Hand-over after visiting a group of rehabilitation clinics.

They want a lower-body exoskeleton with powered hips and knees, so that people with weak or paralysed legs can practise walking on crutches, with a therapist behind. They would take 60 a year. Our build cost should stay below €25,000.

- Wearers: up to 100 kg, 1.60 to 1.80 m tall, 340 to 410 mm across the hips, in their own shoes with heels up to 80 mm wide. Refitting between patients: ten minutes, with hand tools.
- Mass: 23 kg with batteries, carried to the floor and not by the wearer.
- Width: 700 mm at most at the widest setting, standing, for doorways.
- Peak torque: 100 N m at each hip, 83 N m at each knee. Speed: 185 degrees a second.
- Movement: hip 15 degrees back to 110 forward; knee straight to 110; ankle 8 each way with some return force. The leg should swing 10 degrees outward and the toes turn out 25, but beginners need both held.
- Supply: 48 V, one hour's walking at about 400 W, batteries changed without tools.
- Power lost: each knee holds 80 N m, the hips move freely, and the therapist can still lower the wearer into a chair. An emergency stop must be in the therapist's reach.
- The therapist may pull up with 300 N to steady the wearer.
- Storage: the clinics' racks have two 6 mm cords, 76 mm apart.
- Use is indoors. Surfaces are wiped down, and pads that touch the wearer come off for washing.
- IEC 60601-1 and IEC 80601-2-78 apply.

We have the usual means of a small medical-equipment maker: machining, sheet metal, printing, sewing and electronics in house or nearby, and suppliers for castings, mouldings, composites, springs and motion parts.

# The design

**What the joints must carry**

1. The worst hip load is a straight leg held out in front. For the tallest wearer's leg I take 10 kg at 0.238 m, 4.7 kg at 0.596 m and 1.5 kg at 0.969 m: 9.81 × 6.63 = 65 N m. The machine's own leg adds about 30, an estimate still to be tested. The 100 N m asked for is therefore needed.

2. Rising from a chair puts half the wearer's weight, 490 N, about 0.2 m behind each knee: 98 N m. The specified 83 N m can't do that alone, so the wearer's arms must help.

**Flat drives beside the leg**

3. A motor and strain-wave gear on each joint's axis would be simple, and would fit within 700 mm. But motor, gear and bearings in line stand further out from the leg, and four precision gear sets are the purchase most likely to break the cost aim. I choose a ball screw along the limb, with a carriage and two links to a crank. Its housing is 40 mm wide, and screw and rail are catalogue parts.

4. All four joints share one motor size, a 12 × 4 screw, a motor base and a carriage. At 2.3 N m and 90 per cent efficiency, thrust is 2.3 × 2π × 0.9 / 0.004 = 3.25 kN.
   - Hip: crank 38, links 85, stroke 97 mm. The effective arm is 26 mm at 20 degrees back, and at least 33 mm from 5 degrees back to full flexion.
   - Knee: crank 44, links 112, stroke 85 mm. The arm is 26 to 44 mm, so the weakest point gives 3.25 × 26 = 84 N m.
   - At 185 degrees a second and the knee's longest arm, 44.2 mm, the motor turns at about 2,140 rpm. A winding for 2,170 rpm at 48 V would give only 1,760 on a nearly empty battery, at 39 V. To keep the speed there with a tenth to spare, the motors are wound for 1.1 × 2,140 × 48 / 39 = 2,900 rpm at 48 V. That raises their peak current from 12 A to 12 × 2,900 / 2,170 = 16 A, for which the drivers are sized.

5. The links lean most at 135 degrees of hip flexion. With torque limited to 100 N m they carry 5.0 kN together. Each eye has 7 × 3.5 mm of steel beside its bush: 2,500 / 24.5 = 102 MPa. Two pivot bearings, rated 5 kN static each, share the same load.

**When the power goes**

6. Each knee motor has a spring-applied 2.5 N m brake. Through the screw it holds 2.5 × 2π / 0.004 × 0.026 = 102 N m at the weakest angle. The hips have none, so they can be driven back through the screws.

7. A handle at the back of each knee motor frees its brake while it is lifted. Two of them leave the therapist no hand for the wearer, so one lever on a torso handle must work both by cable, with a thumb catch lest a startled grip free both knees. How its cables pass the hips and the thigh telescopes without tugging at the brakes has still to be worked out. Without power, a relay's resting contacts short the motor's phases, which slows the descent. The stop button has two contacts: one cuts the motor rail, the other the rail that feeds drivers and brakes.

**One machine for many legs**

8. Thigh and shank are about 0.245 of body height each, so 392 to 441 mm is needed. Round telescopes in slit clamps give 375 to 475 and 355 to 455. Exchangeable limbs would need a stock of sizes and a rebuild between patients.

9. The thigh slider is 22 mm in 7075 aluminium, bored 14 for part of its length. Hip torque gives 100,000 / 868 = 115 MPa there. The shank slider is 20 mm with an 11 mm bore: 99,000 / 709 = 140 MPa. Length scales and pin holes lie at the sides, away from the highest fore-and-aft bending stress.

10. The hips slide in a pelvic beam, giving 308 to 458 mm between their pads. Below each hip, one hinge lets the leg swing out and a turning joint lets the toes turn out. A removable pin and a hinged latch hold them for beginners.

**A foot that returns energy without a motor**

11. A powered ankle would add a motor of about 0.4 kg a side before its screw and housing. I use two 350 N/mm die springs on 28.5 mm arms: 2 × 350 × 28.5² × π/180 = 9.9 N m a degree, or 99 at the 10-degree stops. The 5.3 mm preload exceeds the 5.0 mm of travel, so neither spring comes loose.

12. The outrigger under the ankle is part of a 10 mm foot plate, pocketed where it carries little. Five load cells sense the step. The heel cup is 90 mm wide inside, and two flexible wings with a ratchet close over the shoe.

**Back, batteries and leads**

13. Two 48 V, 5 Ah packs flank a folded sheet frame. Stacking them behind the electronics would put another 60 mm of depth behind the wearer. A thumb screw keeps each pack in its dock.

14. Hip drivers sit in the back, and knee drivers on the thighs, which shortens the motor leads. One 9 mm harness loops in front of each hip and beside each knee. Two loose turns of the foot's lead pay out as the shank is lengthened.

15. The handles are 20 × 2 mm tube, 3 mm clear of the back hatch. With 300 N on one, each end carries 150 N at 140 mm: 21,000 / 464 = 45 MPa. 5052 breaks at 228, five times that; IEC 60601-1 asks for 2.5 to 4. A 14 × 2 mm tube, at 21,000 / 199 = 105 MPa, would have only 2.2.

**Making sixty sets**

- Most loaded limbs and joints: milled or turned 7075. Motor housings, tubes, clamps, pelvic beam and ankle housings: 6061. At this volume castings would need patterns and still need machining.
- Carriages, links and crank pins: 42CrMo4.
- Torso frame: 3 mm 5052, laser-cut and bent.
- Covers, docks and battery cases: PA12, powder-printed and dyed. Moulds for so many different covers would work against the cost aim.
- Shin shells: ABS, shaped over a form. Pads and straps: foam and fabric, cut and sewn.
- Bought: motors, brakes, screws, rails, bearings, springs, load cells, cell packs, switches, buckles.

**Assembly and service**

1. Fit rail, carriage and screw to each drive frame.
2. Join links and rocker, close the side plates, fit the pivot.
3. Add motor base, thrust bearings, rotor, can, brake at the knees, cap and encoder. The base's skirts straddle the side plates, so it must follow them.
4. Build thigh, shank and foot. Load the ankle springs only after the ankle pin is in.
5. Build the torso with its pads and straps, then bolt on each leg with three M8 screws and two dowels.
6. Lay leads, close the covers, insert batteries, zero the joints.

The back hatch opens with four screws. Back, lumbar, hip, thigh, shin and instep pads peel off hook tape, and the thigh strap unscrews.

**Check against the brief**

- Wearer's height and hip width: met, by the ranges above. Heel width: met, 90 mm.
- 100 kg wearer: strength of the whole machine to be tested.
- Refitting in ten minutes: to be tested. Width and length need two hex keys.
- Mass: missed. Torso 7.1 kg plus two legs of 9.65 kg gives an estimated 26.4 kg. The milled leg parts must be thinned as far as their loads allow; would the clinics accept what still exceeds 23 kg?
- Weight carried to the floor: the legs provide the path; standing on one leg is to be tested.
- Width: met, about 620 mm.
- Hip torque: from 5 degrees back to 110 forward at least 3.25 × 33 = 107 N m by calculation, but the screw's 90 per cent is assumed, so this has to be proved on a bench; missed at 15 back, with about 95 N m. The crank must be turned on its rocker until the arm there is 100 / 3.25 = 31 mm, and the rail's load and the leg's movement with its latches shut worked out again. That leaves nothing for a less efficient screw, so the torque there is to be measured. Knee torque: 84 N m by calculation; with so little in hand, to be tested.
- Speed: met at rated torque, within the movement asked for, down to 39 V, where 2,900 × 39 / 48 = 2,360 rpm is a tenth above the knee's need. To be tested at peak torque.
- Movement: met. Hip −20 to 135 by its drive, but 115 in the harness, where the knee motor meets the buckle of the shoulder strap; knee 0 to 130, ankle 10 each way, leg 12 outward from upright, toes 30 out. Both passive joints can be held.
- One hour: 480 Wh / 400 W = 1.2 h, to be tested. Tool-free battery change: met.
- Knee holding: met, 102 N m. Free hips: to be tested. Lowering without power: missed, as the two brake handles leave the therapist no hand for the wearer; the single lever has to be worked out first.
- Emergency stop in reach: met, on the back hatch.
- 300 N pull: met by the tube, at 45 MPa; its end joints to be tested.
- Storage cords: met, two 8 mm holes 76 mm apart.
- Wiping: to be tested. Washable pads: met. Bonded, the hip, thigh, shin and instep pads could only be wiped, so these lie on hook tape too.
- Standards: missed while the hip can crush a finger, as told below; otherwise to be tested.
- Build cost: not costed; all parts and labour must be priced against the €25,000 before release. Shared drives, catalogue motion parts and covers without moulds serve it.

Three more weak spots stay open. The leg must be lifted by hand to draw the abduction pin, which the trial of the ten-minute refit has to include. The yoke passes close to the hip housing's edge and could crush a finger: a flexible guard must close the gap from outside, as a leg swung outward leaves the yoke only 1 mm inside the housing, and be tried over the whole swing with the leg in and out. In deep hip flexion the leaning links load the rail with about 4.5 kN across its length, which must first be set against the rail's static rating, with a larger rail and block if that is too low, and then needs an endurance test.

The model that follows lacks four things still to be worked out: the lever for both knee brakes, the finger guard, the turned hip crank and the thinned leg parts. All four hold up its release, the last until the mass is down to 23 kg or the clinics have agreed to more.

design.py (build123d, millimetres) builds the pieces and their assembly, and ends with product, the parts list, where each made piece names the folder of its shop programs. Its other words: bodies: what moves as one, the first standing still; joins: how the copies of a body hold; joints: a tree, each at 0 in the pose drawn; stops: copies that meet at the end of a range; loops: pins that close a linkage; couples: gears, screws, belts and cables; springs: their two ends; cables: drawn only; order: each copy with the way it comes from, and how far; show: about six seconds of the product at work; slings: cloth or cord fast to two bodies; carries: the load of its use; yearly: how many are made in a year; spec: the ratings, loads, sizes and flows of such a product; drives: what moves each axis; tools: tool points with their payload; balances: it walks, flies, swims or balances. Part 1 of 5:

FILE: design.py
"""Gait-training exoskeleton: ball-screw drives at hips and knees, telescopic legs, sprung ankles and a battery torso."""

import functools
import math
from collections import defaultdict
from contextlib import contextmanager

from build123d import *


# ---- Skeleton. The wearer faces -y; left-hand pieces are drawn, with +x outboard.
HIP_X, THIGH, SHANK, ANKLE_Z = 215, 420, 405, 105
ABDUCTION_DROP, ADDUCTED = 70, 3
HIP_LEAN, KNEE_LEAN = 12, 7
WIDTH_RANGE, THIGH_RANGE, SHANK_RANGE = (-15, 60), (-45, 55), (-50, 50)
HIP_RANGE, KNEE_RANGE, ANKLE_RANGE = (-20, 135), (0, 130), (-10, 10)
ABDUCTION_RANGE, ROTATION_RANGE, LATCH_LIFT = (-2, 15), (-5, 30), 40
HIP_Z = ANKLE_Z + (SHANK + THIGH - ABDUCTION_DROP) * math.cos(math.radians(ADDUCTED)) + ABDUCTION_DROP

# ---- Drive, about its pivot: the screw runs along z at y = SCREW_Y
SCREW_Y, SCREW_D, LEAD = 56, 12, 4  # ball screw 12 x 4
FRAME_HALF, CHEEK = 17, 3
SIDE = FRAME_HALF + CHEEK
NEAR, NEAR_WALL, FAR, FAR_WALL, TOP_WALL, FLOOR_WALL, INSIDE_R = 24, 9, 94, 8, 10, 9, 5
STEP_Y, STEP_H, EAR_R = 85, 14, 24
HIP_TOP, HIP_BOTTOM, HIP_CRANK, HIP_CRANK_AT, HIP_LINK = 158, -34, 38, 0, 85  # crank and link
KNEE_TOP, KNEE_BOTTOM, KNEE_CRANK, KNEE_CRANK_AT, KNEE_LINK = 192, 16, 44, 35, 112  # crank and link
HIP_FLOOR, KNEE_NEAR_Z, HIP_KINK_Z = (74, -31), 66, 72  # the hip's floor ends 25 from the yoke in full extension
HIP_LIP, HIP_LIP_R = (84, 96), 20.5  # the near wall's lip, 3.5 off the rocker's hub
BELLOWS, PLEATS, BELLOWS_TAB, BELLOWS_SCREWS = (33, 8, 0.5), 10, (10, 1), 16  # width, depth of a pleat and cloth; its end tabs
GUARD_R, GUARD_TO, SHROUD_T, SHROUD_TO, LOBE_R, LOBE_TO = 64, -100, 4, -45, 48, -135  # round side plates and front shroud of a knee; lobe under a hip
RAIL_W, RAIL_H, RAIL_L, RAIL_END, RAIL_PITCH, RAIL_SCREWS = 12, 8, 145, 10, 25, (0, 2, 4)  # size 12 miniature rail
BLOCK_W, BLOCK_L, BLOCK_H, BLOCK_HOLES = 27, 45, 13, 20
BUFFER, STOP_RING, STOP_GAP = (14, 27), (13, 24, 5), 0.6  # flexion buffer, extension stop and their gap at the range's ends
POST_T, POST_GAP = 6, 1.5  # hard stop under the carriage, 2 degrees past full flexion at the hip and 3 at the knee
NUT_D, NUT_L, NUT_THREAD, NUT_NOSE, NUT_WAY = 25.5, 24, 20, 10, 27  # ball nut with an M20 x 1 nose
CARRIAGE_HALF, CARRIAGE_H, FLANGE_Y, FLANGE_L = 12.8, 12, (14, 17), 28
LINK_X, LINK_T, LINK_W, LINK_EYE = 13, 3.5, 12, 9.5
PIN_D, PIN_SPIGOT, BUSH_D = 10, 7, 12
RUNNING, PRESSED, TIGHT, SIDE_PLAY = 0.04, 0.03, 0.02, 0.2  # off a shaft, on a shaft, off the seat of an m6 dowel or a bearing, beside a tongue
ROCKER_HALF, HUB_R, HUB_BOSS, ROCKER_WEB = 12.8, 17, 19, 2
PIVOT_BEARING, PIVOT_BOSS_D, PIVOT_BOSS_X, PIVOT_LIP = (15, 28, 10), 44, 31, 25  # double-row 3902 bearing
PIVOT_X = FRAME_HALF + PIVOT_BEARING[2]
PIVOT_HEAD, PIN_PILOT, WASHER_D, WASHER_T, MAGNET = 1.8, 48, 24, 4, (6, 2.5)
SENSOR_D, SENSOR_T, SENSOR_HOLES, SENSOR_CAP_H, HIP_PAD_D, PAD_T = 42, 1, 35, 7, 80, 8
COVER_T, BADGE_D, BADGE_AT = 2, 44, (62, 45)
FRAME_DOWEL, WIRE_HOLE, PLUG_HOLE, HIP_WIRE_Z, KNEE_WIRE_Z = 4, 8, 15, 92, 140  # a lead passes each hole with its plug on
HARNESS_D, CLIP_REACH, HIP_CLIP, KNEE_CLIP = 9, 12, (48, 62), (63, 115)
CHEEK_POCKET, HIP_POCKETS, KNEE_POCKETS = 1.5, [(41, 75, 69, 145), (38, 84, -2, 55)], [(35, 75, 121, 180), (52, 84, 56, 109)]  # inside the cheeks
WALL_RELIEF, RAIL_LAND, HIP_RELIEFS, KNEE_RELIEFS, KNEE_NEAR_RELIEF = 4, 7.5, [(21, 59), (71, 141)], [(71, 109), (121, 175)], (80, 129)  # inside the frames' walls
HIP_SCREWS = [(28.5, HIP_TOP - 5), (85, HIP_TOP - 5), (27, 72), (87.5, -25), (7, 41)]
HIP_DOWELS = [(28.5, 125), *((FAR - FAR_WALL / 2, z) for z in (15, 65))]  # two of them back the rail
COVER_SCREWS = [(36, 112), (80, 112), (80, -10)]
KNEE_SCREWS = [(28.5, KNEE_TOP - 5), (85, KNEE_TOP - 5), (28.5, 73), (71, KNEE_BOTTOM + 4.5)]
KNEE_DOWELS = [(28.5, 160), *((FAR - FAR_WALL / 2, z) for z in (65, 115))]
KNEE_COVER_Y, KNEE_COVER_Z, KNEE_COVER_SCREWS, KNEE_BLOCK = 40, (30, 62), [(47, 76), (80, 50), (80, 145)], (76, 162, 4)
LUG_BACK, LUG_Z, LUG_HALF, MOUNT_AT, MOUNT_R, MOUNT_DOWEL = 139, 102, 11, (138, 100), 14, 8

# ---- Motor, from the top of its frame
CAN_D, CAN_BORE, CAN_Z, CONE_TIP = 56, 50, 8, (42, -24)
THRUST_BEARING, BASE_LIP, RETAINER_T, BEARING_NIP = (10, 26, 8), 2, 4, 0.3  # a pair of 7000 bearings, nipped even at their thinnest
BASE_TOP = BASE_LIP + 2 * THRUST_BEARING[2]
BASE_SCREWS, BASE_DOWEL_Y, BASE_WIRE_Y, MOTOR_WAY = [(x, y) for x in (-11, 11) for y in (-15, 15)], 19, -19, (14, 7)
STATOR_Z, STATOR_BORE, ROTOR_Z, ROTOR_D, HUB_D, HUB_TOP = (25, 65), 30, (29, 61), 29, 18, 62  # frameless motor
BRAKE_D, BRAKE_BORE, DISC_Z, BRAKE_Z, BRAKE_EXTRA = 44, 20, (68, 71), (66.2, 89.2), 22
LEVER_PIVOT, RELEASE_LEVER, RELEASE_LIFT, RELEASE_HOLE = (-13.5, 76.5), (7, 11, 5), 10, (8, 77.8)  # the brake's hand release and its hole in the can
RELEASE_HANDLE, LEDGE_NOTCH = (4, 15, 10, 9), 24.6  # stem and knob; floor of the notch in the can's ledge
BRAKE_SEAT, BRAKE_PLATE_T, BRAKE_SCREWS, LEAD_NOTCH = 51, 6, 24, (8, 3.5)
KEY, KEYWAY, KEY_AT, ROTOR_NUT_H, ROTOR_NUT_AF = (3, 14), (1.8, 1.4), (45, 73), 11, 13  # DIN 6885 keys; keyways in shaft and hub
CAP_Z, CAP_H, CAP_HEAD, CAP_SEAT, CAN_SCREW_Z, CAN_SCREW_AT, ENCODER_TURN = 76.2, 10, 3.5, 52, 13, (0, 180), 225
SPIGOT_PLAY, RUN_OUT = 0.12, 1.2  # of base, brake plate and cap in the can, before they are anodised; plain mouth of the brake lever's thread
CAP_POCKET, CAP_POCKETS = (20, 7), [(68, 158), (293, 338)]  # between the cap's screws
HIP_SCREW_L, KNEE_SCREW_L = 160, 146  # thread below the frame's top

# ---- Thigh, in heights above the knee axis
ABDUCTION_Z = THIGH - ABDUCTION_DROP
TONGUE_HALF, YOKE_HALF, YOKE_DEPTH, YOKE_Z, YOKE_FLOOR, YOKE_TOP = 13, 16, 21, 293, 327.5, 374
YOKE_CROWN, YOKE_TAPER_Z = 11, (357, 352)  # half width of the fork's top; where its outer and inner sides begin to taper
LOCK_AT, LOCK_D = (6, 17), 5  # lock pin and stop dowel, from the abduction axis
JOURNAL_D, JOURNAL_FLOAT, JOURNAL_STEP, JOURNAL_BLEND = 16, 0.3, (308, 313), 5  # the slider steps down between its two bushes
JOURNAL_BUSH, NECK_BUSH = (18, 24, 1, 12), (25, 30, 1, 15)  # flanged bushes: outside, flange, its thickness, length
HEAD_Z, TURN_STOP_R, TURN_STOP_AT, TURN_STOP_D = (270, 292), 18.5, 123, 5
LATCH_AT, LATCH_W, LATCH_T, LATCH_TIP, LATCH_HEEL_R, LATCH_PIN = (23, 344), 25, 5, 10, 4, 4
LATCH_REACH, LATCH_GUIDE, LATCH_LEAD, LATCH_MAGNET, LATCH_MAGNET_Z, WAVE_T = 12, 10, 2, (8, 3), 319, 0.5
SLIDER_D, SLIDER_Z, ROD_D, ROD_Y = 22, 105, 8, 31
CLAMP_Z, CLAMP_FRONT, CLAMP_BACK, CLAMP_EAR, CLAMP_BOLT_Y, CLAMP_BOLT_Z, SLIT = (185, 225), 38, 39, 12, 19.5, (195, 215), 1.5
CLAMP_SCREWS, FOOT_SCREWS = [(22, 193), (22, 217), (32, 205)], [(22, 70), (22, 84)]  # forward of the thigh's axis, height
TUBE_D, TUBE_WALL, TUBE_PLAY, TUBE_SEAT, TUBE_FOOT_Z = 28, 3, 0.2, 8, (62, 92)
DRIVER, DRIVER_HOLES, DRIVER_AT, DRIVER_LIFT = (38, 90, 1.6), (31, 83), (15, 122), 4.5
BRAKE_PLUG, SOLE_PLUG = -25.2, -33.2
DAMPER, DAMPER_AT, DAMPER_SCREWS, DAMPER_SPACER = (22, 70, 1.6), (10, 131), 60, (3.2, 6, 5.5)  # inside the inner knee cheek
DAMPER_PLUGS = {"phases": (0, 21), "driver": (7.3, 8.5), "brake": (7.3, -3)}
GRIP, GRIP_Z, GRIP_SPLIT, GRIP_SCREWS, GRIP_RIB = (36, 11, 19), 54, 11, 18, 0.4  # cord grip under the driver cover
DRIVER_PLUG, OUTLET_X, OUTLET_Y, PACK_PLUG, SIDE_PLUG = (13.5, 29), (7, 22), -57, (42, -32), (45, 12)  # plugs on the boards
RELEASE_PLUG, DUMP_PLUG, THERMOSTAT_PLUG = (45, 38), (-45, 26), (45, 50)
SPREADER, SPREADER_SCREWS, SPREADER_POSTS, SPREADER_WIRE = (40, 114, 3), 44, (26, 102), 52
DRIVER_COVER, COVER_WALL = (46, 124, 24), 2
CUFF_AT, CUFF_DROOP, CUFF_FLAT, CUFF_RUN, CUFF_R, CUFF_W, STRAP_T, HOOK_T = (-117, -12, 203), 26, 72, 30, (42, 76), 54, 3, 1.5
SUPPORT_T, SUPPORT_TIP, SUPPORT_FOOT, SUPPORT_WRAP, SUPPORT_Z = 6, 3.5, 4, 50, (185, 241)
STRAP_PLATE, STRAP_SCREWS = (62, 44, 3), (48, 30)
THIGH_PAD, THIGH_PAD_Z = (58, 72), 329

# ---- Shank, in heights from the knee axis
SECTOR_R, SECTOR_TO, SHANK_D, SHANK_BORE, SPIGOT_Z = 58, 83, 26, 20, (-93, -58)
SECTOR_RIM, SECTOR_LEDGE, SECTOR_LID = 6, 2, 1.5
SHANK_TUBE_Z, SHANK_PINS, SHANK_CLAMP_Z, SHANK_SLIDER_Z, KEY_Z, KEY_D = -238, (-68, -84), (-268, -214), -150, -254, 4
SHANK_BOLT_Y, SHANK_BOLT_Z, SCALE_PITCH, TICK_R, TICK_DEPTH = 20.5, (-226, -247, -261), 10, 1, 0.2
SOLE_LEAD, TIE_AT, TIE_Z, COIL_R, COIL_Z = 2.5, 30, (-105, -200), 19, (-277, -297)  # the foot's lead, its cable ties and its two loose turns
SHIN_AT, SHIN_R, SHIN_FLAT, SHIN_WRAP, SHIN_H, SHELL_T, SHIN_DEPTH = (-86, -58, -155), 42, 28, 70, 156, 3, 108
SHIN_STRAP_W, SHIN_STRAP_Z, BRACKET_H, BRACKET_T, BRACKET_SCREWS, BRACKET_BOLT_Y = 45, 45, 30, 8, 16, 22

# ---- Ankle and foot, from the ankle axis
SOLE_T, SOLE_PLATE_T, CELL_T, FOOT_PLATE_T, TREAD_T, RUBBER_T = 4, 3, 3, 10, 6, 6
SOLE_GAP, FOOT_SKIN = 1.5, 3  # between sole plate and outrigger; over the foot plate's pockets
ANKLE_SLEEVE, ANKLE_WASHER, RUBBER_SQUEEZE = (5.3, 8, 18), (8.4, 16, 3), 0.5  # bore, outside, length
CELL_Z = -ANKLE_Z + SOLE_T + SOLE_PLATE_T
FOOT_TOP = CELL_Z + SOLE_GAP + FOOT_PLATE_T
ANKLE_BASE, ANKLE_HALF, ANKLE_FOOT, ANKLE_SCREWS, OUTRIGGER = FOOT_TOP + RUBBER_T - RUBBER_SQUEEZE, 15, 52, (18, 92), 18
LEVER_HALF, LEVER_ARM, LEVER_T, LEVER_LAND, LEVER_UNDER, LEVER_HUB = 10, 47, 12, 10, -2, 11
SOCKET_HALF, SOCKET_Z, SOCKET_PIN_Z = 14, (22, 52), 39
SPRING_Y, SPRING_D, SPRING_BORE, SPRING_FREE, SPRING_PRELOAD, SPRING_WELL = 28.5, 25, 12.5, 70, 5.3, 26  # JIS B 5012 die spring and its hole
SPRING_COILS, SPRING_WIRE, SPRING_SHIM, SPRING_CAP, ADJUSTER_L, WELL_Z = 10, (6, 5), 0.5, (21, 2, 3), 25, -75.5  # the cap's flange and pilot
SPRING_Z = (WELL_Z + SPRING_SHIM, WELL_Z + SPRING_SHIM + SPRING_FREE - SPRING_PRELOAD)
ANKLE_FLANGE, KEEPER_Z = (26, 2), -9  # head of the ankle's pin, and its screw
FOOT_X, HEEL_Y, TOE_Y, HEEL_HALF, BALL_HALF = -73, 82, -218, 45, 55
CELLS, CELL_D = [*((FOOT_X + way * x, y) for x, y in ((15, 63), (25, -125)) for way in (1, -1)), (FOOT_X, -180)], 25  # heel, ball and toe
SHOULDER_SCREW, CELL_SEAT = (5, 6, 9, 2.5), (11.5, 0.7)  # shoulder and head; seat of its wave washer
FOOT_WIRE, FOOT_GROOVE, AMPLIFIER, AMPLIFIER_AT = (-22, 14), (8, 2), (24, 16, 3), (FOOT_X - 15, 14)
CUP_HALF, CUP_L, HEEL_WALL, HEEL_FLOOR, HEEL_H, HORN_H, HEEL_SCREWS = 48.5, 48, 3.5, 5, 32, 58, 24
BINDING_Y, BINDING_W, BINDING_HALF, BINDING_R, BINDING_H, BINDING_WALL, WING_LEAN, WING_FLAT = -72, 64, 52, 30, 100, 1.5, 45, 20
WING_TAB, WING_CLAMP, WING_SCREWS, RIVET_D, RIVET_PITCH, RATCHET_W, RATCHET_T, RATCHET_BUCKLE = 15, (14, 60, 4), 40, 4, 10, 22, 3, 46

# ---- Torso, from the middle of the hip axis
WEB_Y, WEB_T, WEB_HALF, WEB_Z, EAR_Z, FLANGE_Z, FLANGE_BACK = 125, 3, 95, (45, 586), 602, (45, 560), 185
BEAM_H, BEAM_BACK, SLIDE_H, SLIDE_Y, SLIDE_HEAD, SLIDE_END, WIDTH_BOLTS = 56, 150, 44, (140, 152), 20, 40, (112, 152)
BEAM_SCREWS = [(x, MOUNT_AT[1] + z) for x in (-70, 0, 70) for z in (-18, 18)]
BATTERY_W, BATTERY_Y, BATTERY_Z, BATTERY_CHAMFER, DOCK_H, CASE_WALL = 77, (125, 185), (237, 540), 10, 34, 1.6
DOCK_HOLLOW, DOCK_RIB = 27, (24, 28)  # the dock is hollow but for a rib and the block round its socket
CASE_TAB, DOCK_WALL, DOCK_PLAY, DOCK_SLEEVE, DOCK_HOLE = 5, 2, 0.3, 40, 18
CELL, CELL_ROWS = (18.4, 65), 13  # 18650 cells, 13 in series by 2
BACK_Y, BACK_Z, BACK_WALL, BACK_POSTS = 205, (168, 547), 2, [(x, z) for x in (-78, 78) for z in (228, 345, 470)]
HATCH_HALF, HATCH_Z, HATCH_T, OPENING_HALF, OPENING_Z = 62, (192, 533), 3, 57, (206, 519)
HATCH_Y, HATCH_SCREWS, INSERT = BACK_Y + HATCH_T, [(x, z) for x in (-45, 45) for z in (199, 526)], (4, 5.7)
HATCH_SLOT = 4.6  # length of its screws' slots, which take up the scatter of two long printed pieces
CLEAT_X, CLEAT_BACK, CLEAT_H, CLEAT_BOLT, CLEAT_SCREWS = 74, 163, 16, (81, 134), (145, 157)
CONTROLLER, CONTROLLER_HOLES, CONTROLLER_Z, HIP_DRIVER_AT = (110, 130, 1.6), (100, 120), 440, (38, 275)
GROMMETS, GROMMET_D, CLINCH_D = [(147, 182), (170, 182)], 16, 5.4
LINER, LINER_Z = (120, 0.5), (218, 578)
RESISTOR, RESISTOR_HOLES, RESISTOR_X, RESISTOR_Z, THERMOSTAT = (50, 29, 15), (39.7, 21.4), 38, 188, (15, 7, 3.5)
HANDLE_D, HANDLE_WALL, HANDLE_R, HANDLE_X, HANDLE_Z, HANDLE_Y, GRIP_D = 20, 2, 42, 75, (365, 525), 268, 24
REMOTE, REMOTE_Z, HOLSTER_H, STOP_AT, CORD_AT, CORD_D, CORD_HOLE = (76, 140, 26), 478, 45, (0, 345), (40, 352), 3.5, 6
SWITCH_AT, SWITCH_CUT, SWITCH_PLUG = (-40, 345), (13, 19.2), (45, 26)  # main switch
RELEASE_AT, RELEASE_D = (-42, 298), 16  # knee release button
PAD_Y, PAD_HALF, PAD_Z, ROLL_H, PANEL_HALF, LUMBAR_Z, CLOTH_T = (95, 99), 92, (215, 582), 42, 58, (75, 212), 1
SHOULDER_X, SHOULDER_Z, SHOULDER_W, SHOULDER_T, SHOULDER_LEAN = 76, 520, 60, 5, 18
WEBBING_T, LIFTER_W, LIFTER_X, CHEST_W, RAIL_SECTION = 1.5, 32, 66, 25, (8, 4)
LIFTER_SLOT, EYE_X, LOCK_BAR, LOCK_PITCH = (34, 4, EAR_Z - 12), 38, 3, 12
EDGING = (8, 0.5)  # binding tape: how far it laps each face, and its thickness
WRAP_SPACER, WRAP_WASHER = (4.3, 8, 4), (4.3, 20, 1)
WRAP_T, WRAP_HALF, WRAP_DIP, WRAP_R, WRAP_X, WRAP_Z, WRAP_W = 5, 158, 16, (50, 95), 22, 45, (165, 150)
PITCH = {2.5: 0.45, 3: 0.5, 4: 0.7, 5: 0.8, 6: 1, 8: 1.25}
CLEARANCE = {2.5: 2.9, 3: 3.4, 4: 4.5, 5: 5.5, 6: 6.6, 8: 9}
TAP_DRILL = {2.5: 2.05, 3: 2.5, 4: 3.3, 5: 4.2, 6: 5, 8: 6.8}

X, Y, Z = Vector(1, 0, 0), Vector(0, 1, 0), Vector(0, 0, 1)
CUT, KEEP = Mode.SUBTRACT, Mode.INTERSECT


# ======================================================================== Features
def polar(r, angle, about=(0, 0)):
    return about[0] + r * math.cos(math.radians(angle)), about[1] + r * math.sin(math.radians(angle))


def swung(point, angle):
    """A point of a sketch, turned about the origin."""
    return polar(math.hypot(*point), math.degrees(math.atan2(point[1], point[0])) + angle)


def outline(corners):
    """A sketch through corners (u, v) or (u, v, radius)."""
    points, ends = [Vector(*c[:2]) for c in corners], []
    for k, corner in enumerate(corners):
        back, on = (points[k - 1] - points[k]).normalized(), (points[(k + 1) % len(points)] - points[k]).normalized()
        r, half = corner[2] if len(corner) > 2 else 0, math.radians(back.get_angle(on)) / 2
        ends.append([points[k] + way * r for way in (back / math.tan(half), (back + on).normalized() * (1 / math.sin(half) - 1), on / math.tan(half))])
    with BuildSketch(mode=Mode.PRIVATE) as sketch:
        with BuildLine():
            for before, arc in zip(ends[-1:] + ends, ends):
                if (before[2] - arc[0]).length > 1e-6:
                    Line(before[2], arc[0])
                if (arc[0] - arc[2]).length > 1e-6:
                    ThreePointArc(*arc)
        make_face()
    return sketch.sketch


def even(half):
    """The corners of an outline that is symmetric about u = 0, from those of its right half."""
    return [*half, *((-c[0], *c[1:]) for c in reversed(half) if c[0])]


def oblong(u0, u1, v0, v1, r=0):
    return outline([(u0, v0, r), (u1, v0, r), (u1, v1, r), (u0, v1, r)])


def disc(d, *centres):
    with BuildSketch(mode=Mode.PRIVATE) as sketch:
        with Locations(*centres or [(0, 0)]):
            Circle(d / 2)
    return sketch.sketch


def arc_slot(r, start, end, width):
    with BuildSketch(mode=Mode.PRIVATE) as sketch:
        SlotArc(Edge.make_three_point_arc(*(polar(r, a) for a in (start, (start + end) / 2, end))), width)
    return sketch.sketch


def round_ear(before, after, r):
    """Two corners that wrap an outline, running clockwise, round a circle of radius r about the origin."""
    bearing = lambda p, way: math.degrees(math.atan2(p[1], p[0]) + way * math.acos(r / math.hypot(*p[:2])))
    first, last = bearing(before, -1), bearing(after, 1)
    quarter = (first - last) % 360 / 4
    return [(*polar(r / math.cos(math.radians(quarter)), first - k * quarter), r) for k in (1, 3)]


def round_corner(r, start, end):
    """The corner whose rounding is the arc of radius r about the origin, between two angles."""
    return (*polar(r / math.cos(math.radians(end - start) / 2), (start + end) / 2), r)


def past(r, angle, by):
    """A point on the clockwise tangent to a circle about the origin."""
    return polar(by, angle - 90, polar(r, angle))


def across(sketch, x0, x1, mode=Mode.ADD):
    """Extrudes a sketch in y, z."""
    extrude(Plane.YZ.offset(x0) * sketch, x1 - x0, dir=X, mode=mode)


def fore_aft(sketch, y0, y1, mode=Mode.ADD):
    """Extrudes a sketch in x, z."""
    extrude(Plane.XZ.offset(-y0) * sketch, y1 - y0, dir=Y, mode=mode)


def upward(sketch, z0, z1, mode=Mode.ADD):
    """Extrudes a sketch in x, y."""
    extrude(Plane.XY.offset(z0) * sketch, z1 - z0, dir=Z, mode=mode)


def turned(profile, mode=Mode.ADD):
    """Revolves corners (diameter, z) about z."""
    return revolve(Plane.XZ * outline([(c[0] / 2, *c[1:]) for c in profile]), Axis.Z, mode=mode)


def facing(point, way):
    return Plane(point, z_dir=way).location


def stepped(mouths, way, steps):
    """Holes from each mouth along way, through (diameter, depth) steps."""
    tool = turned([(0, 0), *steps, (0, steps[-1][1])], Mode.PRIVATE)
    add([facing(mouth, way) * tool for mouth in mouths], mode=CUT)


def drilled(mouths, way, d, depth, lead=0):
    stepped(mouths, way, [(d + 2 * lead, 0), *[(d, lead)] * bool(lead), (d, depth)])


def tapped(mouths, way, m, depth, pilot=None):
    """Tapped to depth; the tap drill goes on three pitches, or to pilot."""
    pilot = pilot or depth + 3 * PITCH[m]
    stepped(mouths, way, [(m, 0), (m, depth), *[(TAP_DRILL[m], depth), (TAP_DRILL[m], pilot)] * (pilot > depth)])


def countersunk(mouths, way, m, depth):
    """For an ISO 10642 head, flush."""
    stepped(mouths, way, [(2.24 * m, 0), (CLEARANCE[m], (2.24 * m - CLEARANCE[m]) / 2), (CLEARANCE[m], depth)])


def at_x(x, points):
    return [(x, *p) for p in points]


def at_y(y, points):
    return [(u, y, v) for u, v in points]


def at_z(z, points):
    return [(*p, z) for p in points]


def grid(width, height, centre=(0, 0)):
    return [(centre[0] + u * width / 2, centre[1] + v * height / 2) for u in (-1, 1) for v in (-1, 1)]


def radial(z, r=CAN_D / 2):
    """Mouth and inward way of each screw round a motor can."""
    return [((*polar(r, a), z), Vector(*polar(-1, a))) for a in CAN_SCREW_AT]


def other_hand(left):
    with BuildPart() as part:
        add(mirror(left, Plane.YZ, mode=Mode.PRIVATE))
    return part.part


def step_on(move, t):
    """Where one move of a strap ends: ("on", length), ("bend", degrees up, inner radius) or ("veer", degrees left, radius)."""
    if move[0] == "on":
        return Pos(move[1], 0, 0)
    axis = bend_axis(move, t)
    return Pos(axis.position) * Location((0, 0, 0), axis.direction, abs(move[1])) * Pos(-axis.position)


def bend_axis(move, t):
    kind, angle, r = move
    way = math.copysign(1, angle)
    return Axis((0, way * r, 0), Z * way) if kind == "veer" else Axis((0, 0, t + r if way > 0 else -r), Y * -way)


def along(path, t):
    """The frame at the end of a strap's path: x runs on, z is its upper face's normal."""
    return functools.reduce(lambda frame, move: frame * step_on(move, t), path, Location())


def strap(width, t, path, corner=0):
    """A strip of one width that starts along +x on z = 0; corner rounds its two ends."""
    for k, move in enumerate(path):
        frame = along(path[:k], t)
        if move[0] == "on":
            first, last = corner * (k == 0), corner * (k == len(path) - 1)
            flat = outline([(0, -width / 2, first), (move[1], -width / 2, last), (move[1], width / 2, last), (0, width / 2, first)])
            extrude(frame * flat, t, dir=Plane(frame).z_dir)
        else:
            revolve(frame * (Plane.YZ * oblong(-width / 2, width / 2, 0, t)), bend_axis(move, t).located(frame), abs(move[1]))


def edging(width, t, path, corner):
    """Binding tape, folded over both edges of a strap and led round its free end."""
    lap, tape = EDGING
    with BuildPart() as part:
        for k, move in enumerate(path):
            frame, length = along(path[:k], t), move[1]
            section = frame * (Plane.YZ * (oblong(-width / 2 - tape, width / 2 + tape, -tape, t + tape) - oblong(-width / 2, width / 2, 0, t) - oblong(lap - width / 2, width / 2 - lap, -t, 2 * t)))
            if move[0] != "on":
                revolve(section, bend_axis(move, t).located(frame), abs(move[1]))
            elif k < len(path) - 1:
                extrude(section, length, dir=Plane(frame).x_dir)
            else:
                end = lambda grow: outline([(0, -width / 2 - grow), *((length + grow, y * (width / 2 + grow), corner + grow) for y in (-1, 1)), (0, width / 2 + grow)])
                extrude(frame * Pos(0, 0, -tape) * (end(tape) - end(-lap)), t + 2 * tape, dir=Plane(frame).z_dir)
                extrude(frame * end(0), t, dir=Plane(frame).z_dir, mode=CUT)
    return part.part


def strap_holes(path, t, holes):
    """Holes (move, along, across, diameter) in a strap's flats."""
    for k, u, v, d in holes:
        frame = Plane(along(path[:k], t))
        drilled([frame.from_local_coords((u, v, 0))], frame.z_dir, d, t)


def other_way(path):
    """The path of a strap's mirror image."""
    return [(m[0], -m[1], m[2]) if m[0] == "veer" else m for m in path]


def backward(path):
    """The same strap from its other end."""
    return other_way(path[::-1])


def lining(path, t, lift, thin):
    """The path of a thin tape that follows a strap, lift above the strap's lower face."""
    return [(m[0], m[1], m[2] + (t - lift - thin if m[1] > 0 else lift)) if m[0] == "bend" else m for m in path]


def laid(origin, heading, up):
    return Plane(origin, x_dir=heading, z_dir=up).location


# ======================================================================== Drives
def on_thigh(forward, height):
    """A point of the thigh in the knee drive's y, z."""
    return swung((forward, height), KNEE_LEAN)


MOUNT_BOLTS, MOUNT_DOWELS = ([polar(MOUNT_R, a, MOUNT_AT) for a in angles] for angles in ((0, 120, 240), (60, 300)))
CHEEK_WIRE = (DRIVER_AT[0], DRIVER_AT[1] + SPREADER_WIRE)
DAMPER_HOLES, GRIP_HOLES = [(DAMPER_AT[0], DAMPER_AT[1] + z * DAMPER_SCREWS / 2) for z in (-1, 1)], [(DRIVER_AT[0] + y * GRIP_SCREWS / 2, GRIP_Z) for y in (-1, 1)]
SPREADER_HOLES = [(DRIVER_AT[0], DRIVER_AT[1] + z * SPREADER_SCREWS / 2) for z in (-1, 1)]


def nut_height(crank, length):
    """Of the carriage, for the crank pin's place and the links' length."""
    return crank[1] + math.sqrt(length**2 - (SCREW_Y - crank[0]) ** 2)


NUT_LOW = {"Hip": round(nut_height(polar(HIP_CRANK, HIP_CRANK_AT + HIP_LEAN - HIP_RANGE[1]), HIP_LINK), 1),
           "Knee": round(nut_height(polar(KNEE_CRANK, KNEE_CRANK_AT + KNEE_LEAN - KNEE_RANGE[1]), KNEE_LINK), 1)}


def rail_start(kind):
    """Also the top of the flexion buffer."""
    return NUT_LOW[kind] - BLOCK_L / 2 - STOP_GAP


def rail_screws(kind):
    return [(0, FAR, rail_start(kind) + RAIL_END + k * RAIL_PITCH) for k in RAIL_SCREWS]


def motor_way(inset=0):
    """The slot through which a motor's plugs pass"""
    w, h = (size / 2 - inset for size in MOTOR_WAY)
    return oblong(-w, w, -h, h, h)


def frame_inside(kind, top, floor):
    """The room for carriage and links: from the floor's end over the stop post and the buffer's groove round to the near wall."""
    back, roof, r = FAR - FAR_WALL, top - TOP_WALL, BUFFER[0] / 2
    post, groove = NUT_LOW[kind] - FLANGE_L / 2 - POST_GAP, rail_start(kind) - r
    stop = [(*floor, 2), (back - 2 * r - POST_T, post, 1), (back - 2 * r, post), (back - 2 * r, groove, r), (back, groove, r)]
    return [*stop, (back, roof, INSIDE_R), (NEAR + NEAR_WALL, roof, INSIDE_R)]


def wall_reliefs(spans):
    """Beside the rail, between the dowels."""
    for way in (1, -1):
        for z0, z1 in spans:
            across(oblong(FAR - FAR_WALL - 6, FAR - FAR_WALL + WALL_RELIEF, z0, z1, 4.5), way * RAIL_LAND, way * FRAME_HALF, CUT)


def frame_holes(kind, top, screws, dowels, wire_z):
    for way in (1, -1):
        tapped(at_x(way * FRAME_HALF, screws), X * -way, 4, 10.5, FRAME_HALF)
    drilled(at_x(FRAME_HALF, dowels), -X, FRAME_DOWEL - TIGHT, 2 * FRAME_HALF, 0.4)
    drilled([(0, SCREW_Y, top)], -Z, NUT_WAY, TOP_WALL)
    tapped([(x, SCREW_Y + y, top) for x, y in BASE_SCREWS], -Z, 4, TOP_WALL, TOP_WALL)
    drilled([(0, SCREW_Y + BASE_DOWEL_Y, top)], -Z, 4 - TIGHT, TOP_WALL, 0.4)
    upward(Pos(0, SCREW_Y + BASE_WIRE_Y) * motor_way(), top - TOP_WALL - INSIDE_R, top, CUT)
    countersunk(rail_screws(kind), -Y, 4, FAR_WALL)
    drilled([(0, NEAR, wire_z)], Y, PLUG_HOLE, NEAR_WALL)


BELLOWS_FOOT = HIP_FLOOR[0] + BELLOWS_TAB[0] / 2 + 1
FLOOR_SCREWS = [(x * BELLOWS_SCREWS / 2, BELLOWS_FOOT, HIP_FLOOR[1]) for x in (-1, 1)]


def make_hip_frame():
    """Its lip shuts the front of the linkage's room against the rocker's hub; a bellows shuts the underside."""
    with BuildPart() as part:
        lip = [(9, 35, 15), *((*polar(HIP_LIP_R, a), 1) for a in HIP_LIP), (-1.5, 38, 4)]
        near = [(NEAR + NEAR_WALL, HIP_KINK_Z - 3, 20), *lip, (NEAR, HIP_KINK_Z, 15), (NEAR, HIP_TOP, 1)]
        step = [(STEP_Y, HIP_TOP), (STEP_Y, HIP_TOP + STEP_H, 1), (FAR, HIP_TOP + STEP_H, 3), (FAR, HIP_TOP - 6, INSIDE_R)]
        lug = [(LUG_BACK, HIP_TOP - 6, 22), (LUG_BACK, LUG_Z, 22), (FAR, LUG_Z, INSIDE_R), (FAR, HIP_FLOOR[1], 9), (*HIP_FLOOR, 1.5)]
        across(outline(frame_inside("Hip", HIP_TOP, (HIP_FLOOR[0] - 8, HIP_FLOOR[1] + 13)) + near + step + lug), -FRAME_HALF, FRAME_HALF)
        for way in (1, -1):
            across(oblong(FAR, LUG_BACK, LUG_Z - INSIDE_R, HIP_TOP), way * LUG_HALF, way * FRAME_HALF, CUT)
        wall_reliefs(HIP_RELIEFS)
        frame_holes("Hip", HIP_TOP, HIP_SCREWS, HIP_DOWELS, HIP_WIRE_Z)
        tapped(FLOOR_SCREWS, Z, 3, 6, 8)
        drilled(at_x(LUG_HALF, [swung(p, HIP_LEAN) for p in MOUNT_BOLTS]), -X, CLEARANCE[8], 2 * LUG_HALF)
        drilled(at_x(LUG_HALF, [swung(p, HIP_LEAN) for p in MOUNT_DOWELS]), -X, MOUNT_DOWEL, 2 * LUG_HALF, 0.5)
    return part.part


KNEE_CHIN = [(FAR, KNEE_BOTTOM, 10), (GUARD_R, KNEE_BOTTOM, 14)]


def make_knee_frame():
    """Its shroud runs 2 mm off the rocker's sector, and overlaps it at every angle of the knee."""
    inner = GUARD_R - SHROUD_T
    with BuildPart() as part:
        near = [(NEAR + NEAR_WALL, KNEE_NEAR_Z, 2), (NEAR, KNEE_NEAR_Z, 2), (NEAR, KNEE_TOP, 1)]
        step = [(STEP_Y, KNEE_TOP), (STEP_Y, KNEE_TOP + STEP_H, 1), (FAR, KNEE_TOP + STEP_H, 3)]
        shroud = [round_corner(GUARD_R, 0, SHROUD_TO), *((*past(r, SHROUD_TO, 1.5), 1) for r in (GUARD_R, inner)), round_corner(inner, 0, SHROUD_TO)]
        across(outline(frame_inside("Knee", KNEE_TOP, (inner, KNEE_BOTTOM + FLOOR_WALL)) + near + step + KNEE_CHIN + shroud), -FRAME_HALF, FRAME_HALF)
        across(oblong(NEAR + WALL_RELIEF, NEAR + 2 * NEAR_WALL, *KNEE_NEAR_RELIEF, INSIDE_R), -FRAME_HALF, FRAME_HALF, CUT)
        wall_reliefs(KNEE_RELIEFS)
        frame_holes("Knee", KNEE_TOP, KNEE_SCREWS, KNEE_DOWELS, KNEE_WIRE_Z)
    return part.part


def hip_side():
    """Its lobe covers the crank pin and the links' eyes through the whole swing."""
    kink, tip, start = (NEAR, HIP_KINK_Z, 15), (*past(LOBE_R, LOBE_TO, 9), 7), -75
    lobe = [(*past(LOBE_R, start, (HIP_BOTTOM - polar(LOBE_R, start)[1]) / -math.cos(math.radians(start))), 40), round_corner(LOBE_R, start, LOBE_TO), tip]
    return outline([kink, (NEAR, HIP_TOP, 1), (FAR, HIP_TOP, 1), (FAR, HIP_BOTTOM, 12), *lobe, *round_ear(tip, kink, EAR_R)])


def cheek(side, screws, dowels, taps, pockets):
    """A side plate with the seat of its pivot bearing."""
    across(side, FRAME_HALF, SIDE)
    for pocket in pockets:
        across(pocket, FRAME_HALF, FRAME_HALF + CHEEK_POCKET, CUT)
    boss = turned([(0, SIDE), (PIVOT_BOSS_D, SIDE), (PIVOT_BOSS_D, PIVOT_BOSS_X - 1.5), (PIVOT_BOSS_D - 3, PIVOT_BOSS_X), (0, PIVOT_BOSS_X)], Mode.PRIVATE)
    add(Rot(0, 90, 0) * boss)
    seat, width = PIVOT_BEARING[1] - TIGHT, PIVOT_BEARING[2]  # N7 seat for a 3902 bearing
    stepped([(FRAME_HALF, 0, 0)], X, [(seat + 1, 0), (seat, 0.5), (seat, width), (PIVOT_LIP, width), (PIVOT_LIP, PIVOT_BOSS_X - FRAME_HALF)])
    tapped([(PIVOT_BOSS_X, 0, z * SENSOR_HOLES / 2) for z in (-1, 1)], -X, 2.5, 6.5)
    countersunk(at_x(SIDE, screws), -X, 4, CHEEK)
    tapped(at_x(SIDE, taps), -X, 3, CHEEK, CHEEK)
    drilled(at_x(FRAME_HALF, dowels), X, FRAME_DOWEL, CHEEK, 0.4)


def make_hip_cheek_left():
    with BuildPart() as part:
        cheek(hip_side(), HIP_SCREWS, HIP_DOWELS, [HIP_CLIP, *COVER_SCREWS], [oblong(*p, 6) for p in HIP_POCKETS])
    return part.part


def make_hip_cheek_right():
    return other_hand(make_hip_cheek_left())


def make_knee_cheek_left():
    """Its round plate covers the crank pin and the links' eyes through the whole swing."""
    back, guard = (*on_thigh(-FRAME_HALF, TUBE_FOOT_Z[1]), 6), [round_corner(GUARD_R, 0, GUARD_TO), (*past(GUARD_R, GUARD_TO, 14), 10)]
    thigh = [(*on_thigh(12, TUBE_FOOT_Z[1]), 8), (*on_thigh(12, CLAMP_Z[1]), 3), (*on_thigh(CLAMP_FRONT + 2, CLAMP_Z[1]), 8), (NEAR - 5, KNEE_TOP, 5)]
    with BuildPart() as part:
        side = outline([back, *thigh, (FAR, KNEE_TOP, 1), *KNEE_CHIN, *guard])
        pockets = [*(oblong(*p, 6) for p in KNEE_POCKETS), arc_slot((GUARD_R + PIVOT_BOSS_D / 2) / 2, GUARD_TO + 15, 0, 32)]
        cheek(side, KNEE_SCREWS + [on_thigh(*p) for p in CLAMP_SCREWS + FOOT_SCREWS], KNEE_DOWELS, [KNEE_CLIP, *SPREADER_HOLES, *KNEE_COVER_SCREWS, *DAMPER_HOLES, *GRIP_HOLES], pockets)
        drilled([(SIDE, *CHEEK_WIRE)], -X, PLUG_HOLE, CHEEK)
    return part.part


def make_knee_cheek_right():
    return other_hand(make_knee_cheek_left())


def cone_notch(top):
    """Where the motor base's cone runs into a side cover."""
    tip = top + CONE_TIP[1] - 3
    return outline([(SCREW_Y - 22, top + 1), (SCREW_Y - 6, tip, 4), (SCREW_Y + 6, tip, 4), (SCREW_Y + 22, top + 1)])


def make_hip_cover_left():
    face = SIDE + COVER_T
    with BuildPart() as part:
        across(hip_side(), SIDE, face)
        chamfer(part.faces().sort_by(Axis.X)[-1].edges(), 0.8)
        across(disc(BADGE_D, BADGE_AT), face, face + 1.5)
        chamfer(part.faces().sort_by(Axis.X)[-1].edges(), 1)
        across(disc(PIVOT_BOSS_D + 0.6), SIDE, face, CUT)
        across(cone_notch(HIP_TOP), SIDE, face, CUT)
        drilled(at_x(face, COVER_SCREWS), -X, CLEARANCE[3], COVER_T)
    return part.part


def make_hip_cover_right():
    return other_hand(make_hip_cover_left())


def make_knee_cover_right():
    """Wraps the outer side and the front of a knee drive."""
    face, front, (low, high), (block_y, block_z, block_h) = SIDE + COVER_T, FAR + COVER_T, KNEE_COVER_Z, KNEE_BLOCK
    with BuildPart() as part:
        across(outline([(KNEE_COVER_Y, KNEE_TOP), (front, KNEE_TOP), (front, low), (FAR - 12, low, 20), (KNEE_COVER_Y, high, 8)]), -SIDE, face)
        chamfer(part.faces().sort_by(Axis.X)[-1].edges(), 0.8)
        across(oblong(block_y, front - 1, block_z, KNEE_TOP - 1, 4), face, face + block_h)
        chamfer(part.faces().sort_by(Axis.X)[-1].edges(), 2)
        upward(oblong(-SIDE, SIDE, 0, FAR), 0, KNEE_TOP, CUT)
        across(cone_notch(KNEE_TOP), SIDE, face + block_h, CUT)
        across(Pos(KNEE_CLIP) * oblong(-CLIP_REACH - 7, 6, -6, 6, 3), SIDE, face, CUT)
        drilled(at_x(face, KNEE_COVER_SCREWS), -X, CLEARANCE[3], COVER_T)
    return part.part


def make_knee_cover_left():
    return other_hand(make_knee_cover_right())


def make_carriage(stock=0):
    """Carries the ball nut on the rail block; the links hang on its trunnions"""
    with BuildPart() as part:
        body = [(-CARRIAGE_HALF, -CARRIAGE_H / 2, 1), (FLANGE_Y[0], -CARRIAGE_H / 2), (FLANGE_Y[0], -FLANGE_L / 2), (FLANGE_Y[1], -FLANGE_L / 2)]
        across(outline(body + [(c[0], -c[1], *c[2:]) for c in reversed(body)]), -CARRIAGE_HALF, CARRIAGE_HALF)
        end, d = LINK_X + LINK_T, PIN_D - RUNNING + 2 * stock
        add(Rot(0, 90, 0) * turned([(0, -end), (d - 1, -end), (d, 0.5 - end), (d, end - 0.5), (d - 1, end), (0, end)], Mode.PRIVATE))
        drilled([(0, 0, CARRIAGE_H / 2)], -Z, NUT_THREAD, CARRIAGE_H)
        drilled(at_y(FLANGE_Y[1], grid(BLOCK_HOLES, BLOCK_HOLES)), -Y, CLEARANCE[3], FLANGE_Y[1] - FLANGE_Y[0])
    return part.part


def link(length):
    """From the bushed eye on the trunnion down to the crank pin"""
    with BuildPart() as part:
        with BuildSketch():
            with Locations((0, 0), (length, 0)):
                Circle(LINK_EYE)
            with Locations((length / 2, 0)):
                Rectangle(length, LINK_W)
            fillet(vertices().filter_by(lambda v: abs(abs(v.Y) - LINK_W / 2) < 1e-6), 10)
        extrude(amount=LINK_T)
        drilled([(0, 0, LINK_T)], -Z, BUSH_D, LINK_T, 0.3)
        drilled([(length, 0, LINK_T)], -Z, PIN_SPIGOT, LINK_T, 0.3)
    return part.part


def make_hip_link():
    return link(HIP_LINK)


def make_knee_link():
    return link(KNEE_LINK)


def make_link_bush():
    d = BUSH_D + PRESSED
    with BuildPart() as part:
        turned([(PIN_D + PRESSED, 0), (d - 0.6, 0), (d, 0.3), (d, LINK_T - 0.3), (d - 0.6, LINK_T), (PIN_D + PRESSED, LINK_T)])
    return part.part


def stop_length(top, crank, length):
    return round(top - nut_height(crank, length) - CARRIAGE_H / 2 - NUT_L - STOP_GAP - STOP_RING[2], 1)


STOP_L = {"Hip": stop_length(HIP_TOP, polar(HIP_CRANK, HIP_CRANK_AT + HIP_LEAN - HIP_RANGE[0]), HIP_LINK),
          "Knee": stop_length(KNEE_TOP, polar(KNEE_CRANK, KNEE_CRANK_AT + KNEE_LEAN - KNEE_RANGE[0]), KNEE_LINK)}


def stop_collar(length):
    """Hangs under the motor base; the ball nut meets its urethane ring 1.3 degrees past full extension"""
    with BuildPart() as part:
        upward(disc(NUT_WAY - 0.6), -length, 0)
        upward(disc(SCREW_D + 1.5), -length, 0, CUT)
    return part.part


def make_hip_stop():
    return stop_collar(STOP_L["Hip"])


def make_knee_stop():
    return stop_collar(STOP_L["Knee"])


def make_crank_pin():
    end, spigot = LINK_X + LINK_T, PIN_SPIGOT + PRESSED
    half = [(0, end), (spigot - 0.6, end), (spigot, end - 0.3), (spigot, LINK_X), (PIN_D - RUNNING - 0.6, LINK_X), (PIN_D - RUNNING, LINK_X - 0.3)]
    with BuildPart() as part:
        turned(half + [(d, -z) for d, z in reversed(half)])
    return part.part


def rocker_hub(crank):
    for way in (1, -1):
        across(disc(HUB_BOSS), way * ROCKER_HALF, way * FRAME_HALF)
    drilled([(FRAME_HALF, 0, 0)], -X, PIVOT_BEARING[0], 2 * FRAME_HALF, 0.4)
    drilled([(ROCKER_HALF, *crank)], -X, BUSH_D, 2 * ROCKER_HALF, 0.4)


ROCKER_BACK = [(HIP_CRANK + LINK_EYE, -7), (TONGUE_HALF, -34)]
ROCKER_SLOPE = math.degrees(math.atan2(*(a - b for a, b in reversed(list(zip(*ROCKER_BACK))))))
ROCKER_SEAT, ROCKER_NORMAL = polar(12, ROCKER_SLOPE, ROCKER_BACK[1]), Vector(0, *polar(1, ROCKER_SLOPE - 90))  # of the bellows' tab
ROCKER_SCREWS = [(x * BELLOWS_SCREWS / 2, *ROCKER_SEAT) for x in (-1, 1)]


def make_hip_rocker():
    """Crank of the hip drive, and tongue of the abduction hinge."""
    end, lock = -ABDUCTION_DROP - ROCKER_HALF, [(x * LOCK_AT[0], LOCK_AT[1] - ABDUCTION_DROP) for x in (-1, 1)]
    with BuildPart() as part:
        eye = [(HIP_CRANK + LINK_EYE, 8.5, 8.5), (*ROCKER_BACK[0], 8.5)]
        across(outline([(-HUB_R, HUB_R + 3, HUB_R), *eye, (*ROCKER_BACK[1], 12), (TONGUE_HALF, end), (-TONGUE_HALF, end), (-TONGUE_HALF, -19, 20), (-HUB_R, -3, 20)]), -ROCKER_HALF, ROCKER_HALF)
        fillet(part.faces().sort_by(Axis.Z)[0].edges().filter_by(Axis.Y), ROCKER_HALF - 2)
        rocker_hub(polar(HIP_CRANK, HIP_CRANK_AT))
        drilled([(0, -TONGUE_HALF, -ABDUCTION_DROP)], Y, BUSH_D, 2 * TONGUE_HALF, 0.4)
        drilled(at_y(-TONGUE_HALF, lock), Y, LOCK_D + RUNNING, 2 * TONGUE_HALF, 0.4)
        tapped(ROCKER_SCREWS, -ROCKER_NORMAL, 3, 6)
    return part.part


KNEE_CRANK_BEARING = 180 - KNEE_CRANK_AT

def sector_pocket(grow=0):
    with BuildSketch(mode=Mode.PRIVATE) as pocket:
        Circle(SECTOR_R - SECTOR_RIM)
        Circle(HUB_R, mode=CUT)
        add(outline([(0, 0), polar(2 * SECTOR_R, KNEE_CRANK_BEARING + 16), (-2 * SECTOR_R, -SECTOR_R), (0, -SECTOR_R)]), mode=KEEP)
        fillet(vertices(), 6.5)
        if grow:
            offset(amount=grow)
    return pocket.sketch


def make_sector_lid():
    """Bonded flush over a pocket of the knee rocker, which leaves the side plates in flexion"""
    with BuildPart() as part:
        upward(sector_pocket(SECTOR_LEDGE - SIDE_PLAY), 0, SECTOR_LID)
    return part.part


def make_knee_rocker():
    """Crank of the knee drive; its sector shields the linkage, and its spigot enters the shank tube."""
    top = polar(SECTOR_R, 180 - SECTOR_TO)
    with BuildPart() as part:
        with BuildSketch(Plane.YZ):
            with BuildLine():
                ThreePointArc(top, (-SECTOR_R, 0), low := polar(SECTOR_R, 244))
                Polyline(low, (-SECTOR_R * math.tan(math.radians(13)), -SECTOR_R), (HUB_R, -SECTOR_R), (HUB_R, HUB_R - 4), top)
            make_face()
            fillet(vertices().sort_by(Axis.Y)[-2], HUB_R)
            fillet(vertices().sort_by(Axis.Y)[-1], 5)
        extrude(amount=ROCKER_HALF, both=True)
        turned([(0, SPIGOT_Z[0]), (SHANK_BORE - 2, SPIGOT_Z[0]), (SHANK_BORE, SPIGOT_Z[0] + 1), (SHANK_BORE, SPIGOT_Z[1]), (0, SPIGOT_Z[1])])
        inner = outline([(0, 0, 6.5), *((*polar(SECTOR_R - 4, a), 6.5) for a in (186 - SECTOR_TO, KNEE_CRANK_BEARING - 15))])  # never leaves the side plates
        for way in (1, -1):
            for pocket, floor in ((sector_pocket(), ROCKER_WEB), (inner, ROCKER_WEB), (sector_pocket(SECTOR_LEDGE), ROCKER_HALF - SECTOR_LID)):
                across(pocket, way * floor, way * ROCKER_HALF, CUT)
        rocker_hub(polar(KNEE_CRANK, KNEE_CRANK_BEARING))
        drilled([(SHANK_BORE / 2, 0, z) for z in SHANK_PINS], -X, 5 - TIGHT, SHANK_BORE)
    return part.part


def make_pivot_pin():
    """Its head carries the angle sensor's magnet"""
    d, head, end = PIVOT_BEARING[0] - 0.01, -PIVOT_X - PIVOT_HEAD, PIVOT_X - 0.3
    with BuildPart() as part:
        turned([(0, head), (HUB_BOSS - 0.6, head), (HUB_BOSS, head + 0.3), (HUB_BOSS, -PIVOT_X), (d, -PIVOT_X), (d, end - 0.5), (d - 1, end), (0, end)])
        drilled([(0, 0, head)], Z, MAGNET[0] + 0.05, MAGNET[1])
        tapped([(0, 0, end)], -Z, 6, 14, PIN_PILOT)
    return part.part


def make_pivot_washer():
    with BuildPart() as part:
        turned([(0, 0), (HUB_BOSS, 0), (HUB_BOSS, 0.5), (WASHER_D, 0.5), (WASHER_D, WASHER_T - 0.5), (WASHER_D - 1, WASHER_T), (0, WASHER_T)])
        countersunk([(0, 0, WASHER_T)], -Z, 6, WASHER_T)
    return part.part


def make_motor_base():
    """A cone that straddles the housing and holds the screw's thrust bearings."""
    spigot, top = CAN_BORE - SPIGOT_PLAY, BASE_TOP - BEARING_NIP
    with BuildPart() as part:
        turned([(0, CONE_TIP[1]), CONE_TIP, (CAN_D, CAN_Z - 2), (CAN_D, CAN_Z), (spigot, CAN_Z), (spigot, top - 0.5), (spigot - 1, top), (0, top)])
        upward(oblong(-SIDE - SIDE_PLAY, SIDE + SIDE_PLAY, -CAN_D, CAN_D), CONE_TIP[1], 0, CUT)
        seat = THRUST_BEARING[1]
        stepped([(0, 0, top)], -Z, [(seat + 1, 0), (seat, 0.5), (seat, top - BASE_LIP), (seat - 4, top - BASE_LIP), (seat - 4, top)])
        drilled(at_z(0, BASE_SCREWS), Z, CLEARANCE[4], top)
        upward(Pos(0, BASE_WIRE_Y) * motor_way(), 0, top, CUT)
        drilled([(0, BASE_DOWEL_Y, 0)], Z, 4, 6, 0.4)
        for mouth, way in radial(CAN_SCREW_Z, spigot / 2):
            tapped([mouth], way, 3, 6.5)
    return part.part


def make_bearing_retainer():
    with BuildPart() as part:
        upward(disc(CAN_BORE - 3), 0, RETAINER_T)
        drilled([(0, 0, 0)], Z, THRUST_BEARING[1] - 4, RETAINER_T)
        countersunk(at_z(RETAINER_T, BASE_SCREWS), -Z, 4, RETAINER_T)
        upward(oblong(-MOTOR_WAY[0] / 2, MOTOR_WAY[0] / 2, -CAN_D, BASE_WIRE_Y + MOTOR_WAY[1] / 2, 4), 0, RETAINER_T, CUT)
    return part.part


def can_screws(extra):
    """Heights of the rings of screws: base, cap and, on a knee, brake plate."""
    return [CAN_SCREW_Z, CAP_Z + extra + CAP_H / 2] + [BRAKE_Z[1] + BRAKE_PLATE_T / 2] * bool(extra)


def motor_can(extra):
    seat, top, ledge = CAP_Z + extra, CAP_Z + extra + CAP_H - 0.2, STATOR_Z[0]
    with BuildPart() as part:
        bore = [(BRAKE_SEAT, seat), (BRAKE_SEAT, BRAKE_Z[1]), (CAN_BORE, BRAKE_Z[1])] if extra else [(CAN_BORE, seat)]
        inside = [(CAP_SEAT + 0.6, top), (CAP_SEAT, top - 0.3), (CAP_SEAT, seat), *bore, (CAN_BORE, ledge), (CAN_BORE - 2, ledge), (CAN_BORE - 2, ledge - 2), (CAN_BORE, ledge - 2)]
        turned([(CAN_BORE, CAN_Z + 0.5), (CAN_BORE + 1, CAN_Z), (CAN_D - 0.6, CAN_Z), (CAN_D, CAN_Z + 0.3), (CAN_D, top - 0.3), (CAN_D - 0.6, top), *inside])
        for z in can_screws(extra):
            for mouth, way in radial(z):
                countersunk([mouth], way, 3, 4)
        upward(oblong(-LEAD_NOTCH[0] / 2, LEAD_NOTCH[0] / 2, -LEDGE_NOTCH, LEDGE_NOTCH), ledge - 2, ledge, CUT)  # under the stator's notch, whichever way round the can sits
        if extra:
            drilled([(0, -CAN_D / 2, RELEASE_HOLE[1])], Y, RELEASE_HOLE[0], 5)
    return part.part


def make_hip_can():
    return motor_can(0)


def make_knee_can():
    return motor_can(BRAKE_EXTRA)


def lead_notch(z0, z1, r=0):
    """Along the can's wall; the encoder's plug passes it."""
    w, depth = LEAD_NOTCH
    upward(oblong(-w / 2, w / 2, -CAN_D, depth - CAN_BORE / 2, r), z0, z1, CUT)


def make_brake_plate():
    """Sits on a ledge in the knee can; the brake's magnet body is screwed to its underside"""
    d, top = BRAKE_SEAT - SPIGOT_PLAY, BRAKE_PLATE_T
    with BuildPart() as part:
        turned([(BRAKE_BORE, 0), (d, 0), (d, top - 0.3), (d - 0.6, top), (BRAKE_BORE, top)])
        countersunk(at_z(top, grid(BRAKE_SCREWS, BRAKE_SCREWS)), -Z, 3, top)
        lead_notch(0, top, 2.5)
        for mouth, way in radial(top / 2, d / 2):
            tapped([mouth], way, 3, 6.5)
    return part.part


def make_release_handle():
    """Screwed into the brake's release lever through the back of the knee can. Lifted, it frees the knee with no power at all; let go, the brake sets again"""
    stem, length, knob, h = RELEASE_HANDLE
    with BuildPart() as part:
        turned([(0, -6), (2.2, -6), (3, -5.6), (3, 0), (stem, 0), (stem, length - (knob - stem) / 2), (knob, length), (knob, length + h, 3), (0, length + h)])
    return part.part


def make_motor_cap():
    d = CAP_SEAT - SPIGOT_PLAY
    with BuildPart() as part:
        turned([(30, 0), (d - 0.6, 0), (d, 0.3), (d, CAP_H), (CAN_D, CAP_H), (CAN_D, CAP_H + CAP_HEAD, CAP_HEAD - 0.5), (0, CAP_H + CAP_HEAD), (0, CAP_H + 1), (30, CAP_H + 1)])
        tapped([(*polar(x * SENSOR_HOLES / 2, ENCODER_TURN), 0) for x in (-1, 1)], Z, 2.5, 5.5)
        upward(oblong(-2.5, 2.5, -CAN_BORE / 2 + 1, 0, 2.4), 0, 4, CUT)  # way of the encoder's lead
        for start, end in CAP_POCKETS:
            upward(arc_slot(CAP_POCKET[0], start, end, CAP_POCKET[1]), 0, CAP_H, CUT)
        for mouth, way in radial(CAP_H / 2, d / 2):
            tapped([mouth], way, 3, 7)
    return part.part


def hub_keyway(z0, z1):
    upward(oblong(0, THRUST_BEARING[0] / 2 + KEYWAY[1], -KEY[0] / 2, KEY[0] / 2), z0, z1, CUT)


def make_rotor_hub():
    """Carries the magnet ring; it slides on its key, so that the nut draws it onto the thrust bearings' inner rings"""
    collar, bore, d = ROTOR_Z[0] - 4, THRUST_BEARING[0], HUB_D - RUNNING
    with BuildPart() as part:
        turned([(bore + 0.6, BASE_TOP), (15, BASE_TOP), (15, collar), (24, collar), (24, ROTOR_Z[0]), (d, ROTOR_Z[0]), (d, HUB_TOP - 0.5), (d - 1, HUB_TOP), (bore, HUB_TOP), (bore, BASE_TOP + 0.3)])
        hub_keyway(BASE_TOP, HUB_TOP)
    return part.part


def make_rotor_nut():
    """Locks the rotor; a 13 mm socket tightens it. It carries the encoder's magnet"""
    with BuildPart() as part:
        turned([(0, 0), (15.4, 0), (16, 0.3), (16, ROTOR_NUT_H - 0.5), (15, ROTOR_NUT_H), (0, ROTOR_NUT_H)])
        tapped([(0, 0, 0)], Z, 6, ROTOR_NUT_H, ROTOR_NUT_H)
        drilled([(0, 0, ROTOR_NUT_H)], -Z, MAGNET[0] + 0.2, MAGNET[1])
        with BuildSketch(Plane.XY.offset(4)):
            Circle(10)
            RegularPolygon(ROTOR_NUT_AF / 2, 6, major_radius=False, mode=CUT)
        extrude(amount=ROTOR_NUT_H, mode=CUT)
    return part.part


def make_encoder_board():
    with BuildPart() as part:
        upward(disc(SENSOR_D), 0, SENSOR_T)
        drilled([(x * SENSOR_HOLES / 2, 0, 0) for x in (-1, 1)], Z, 2.7, SENSOR_T)
    return part.part
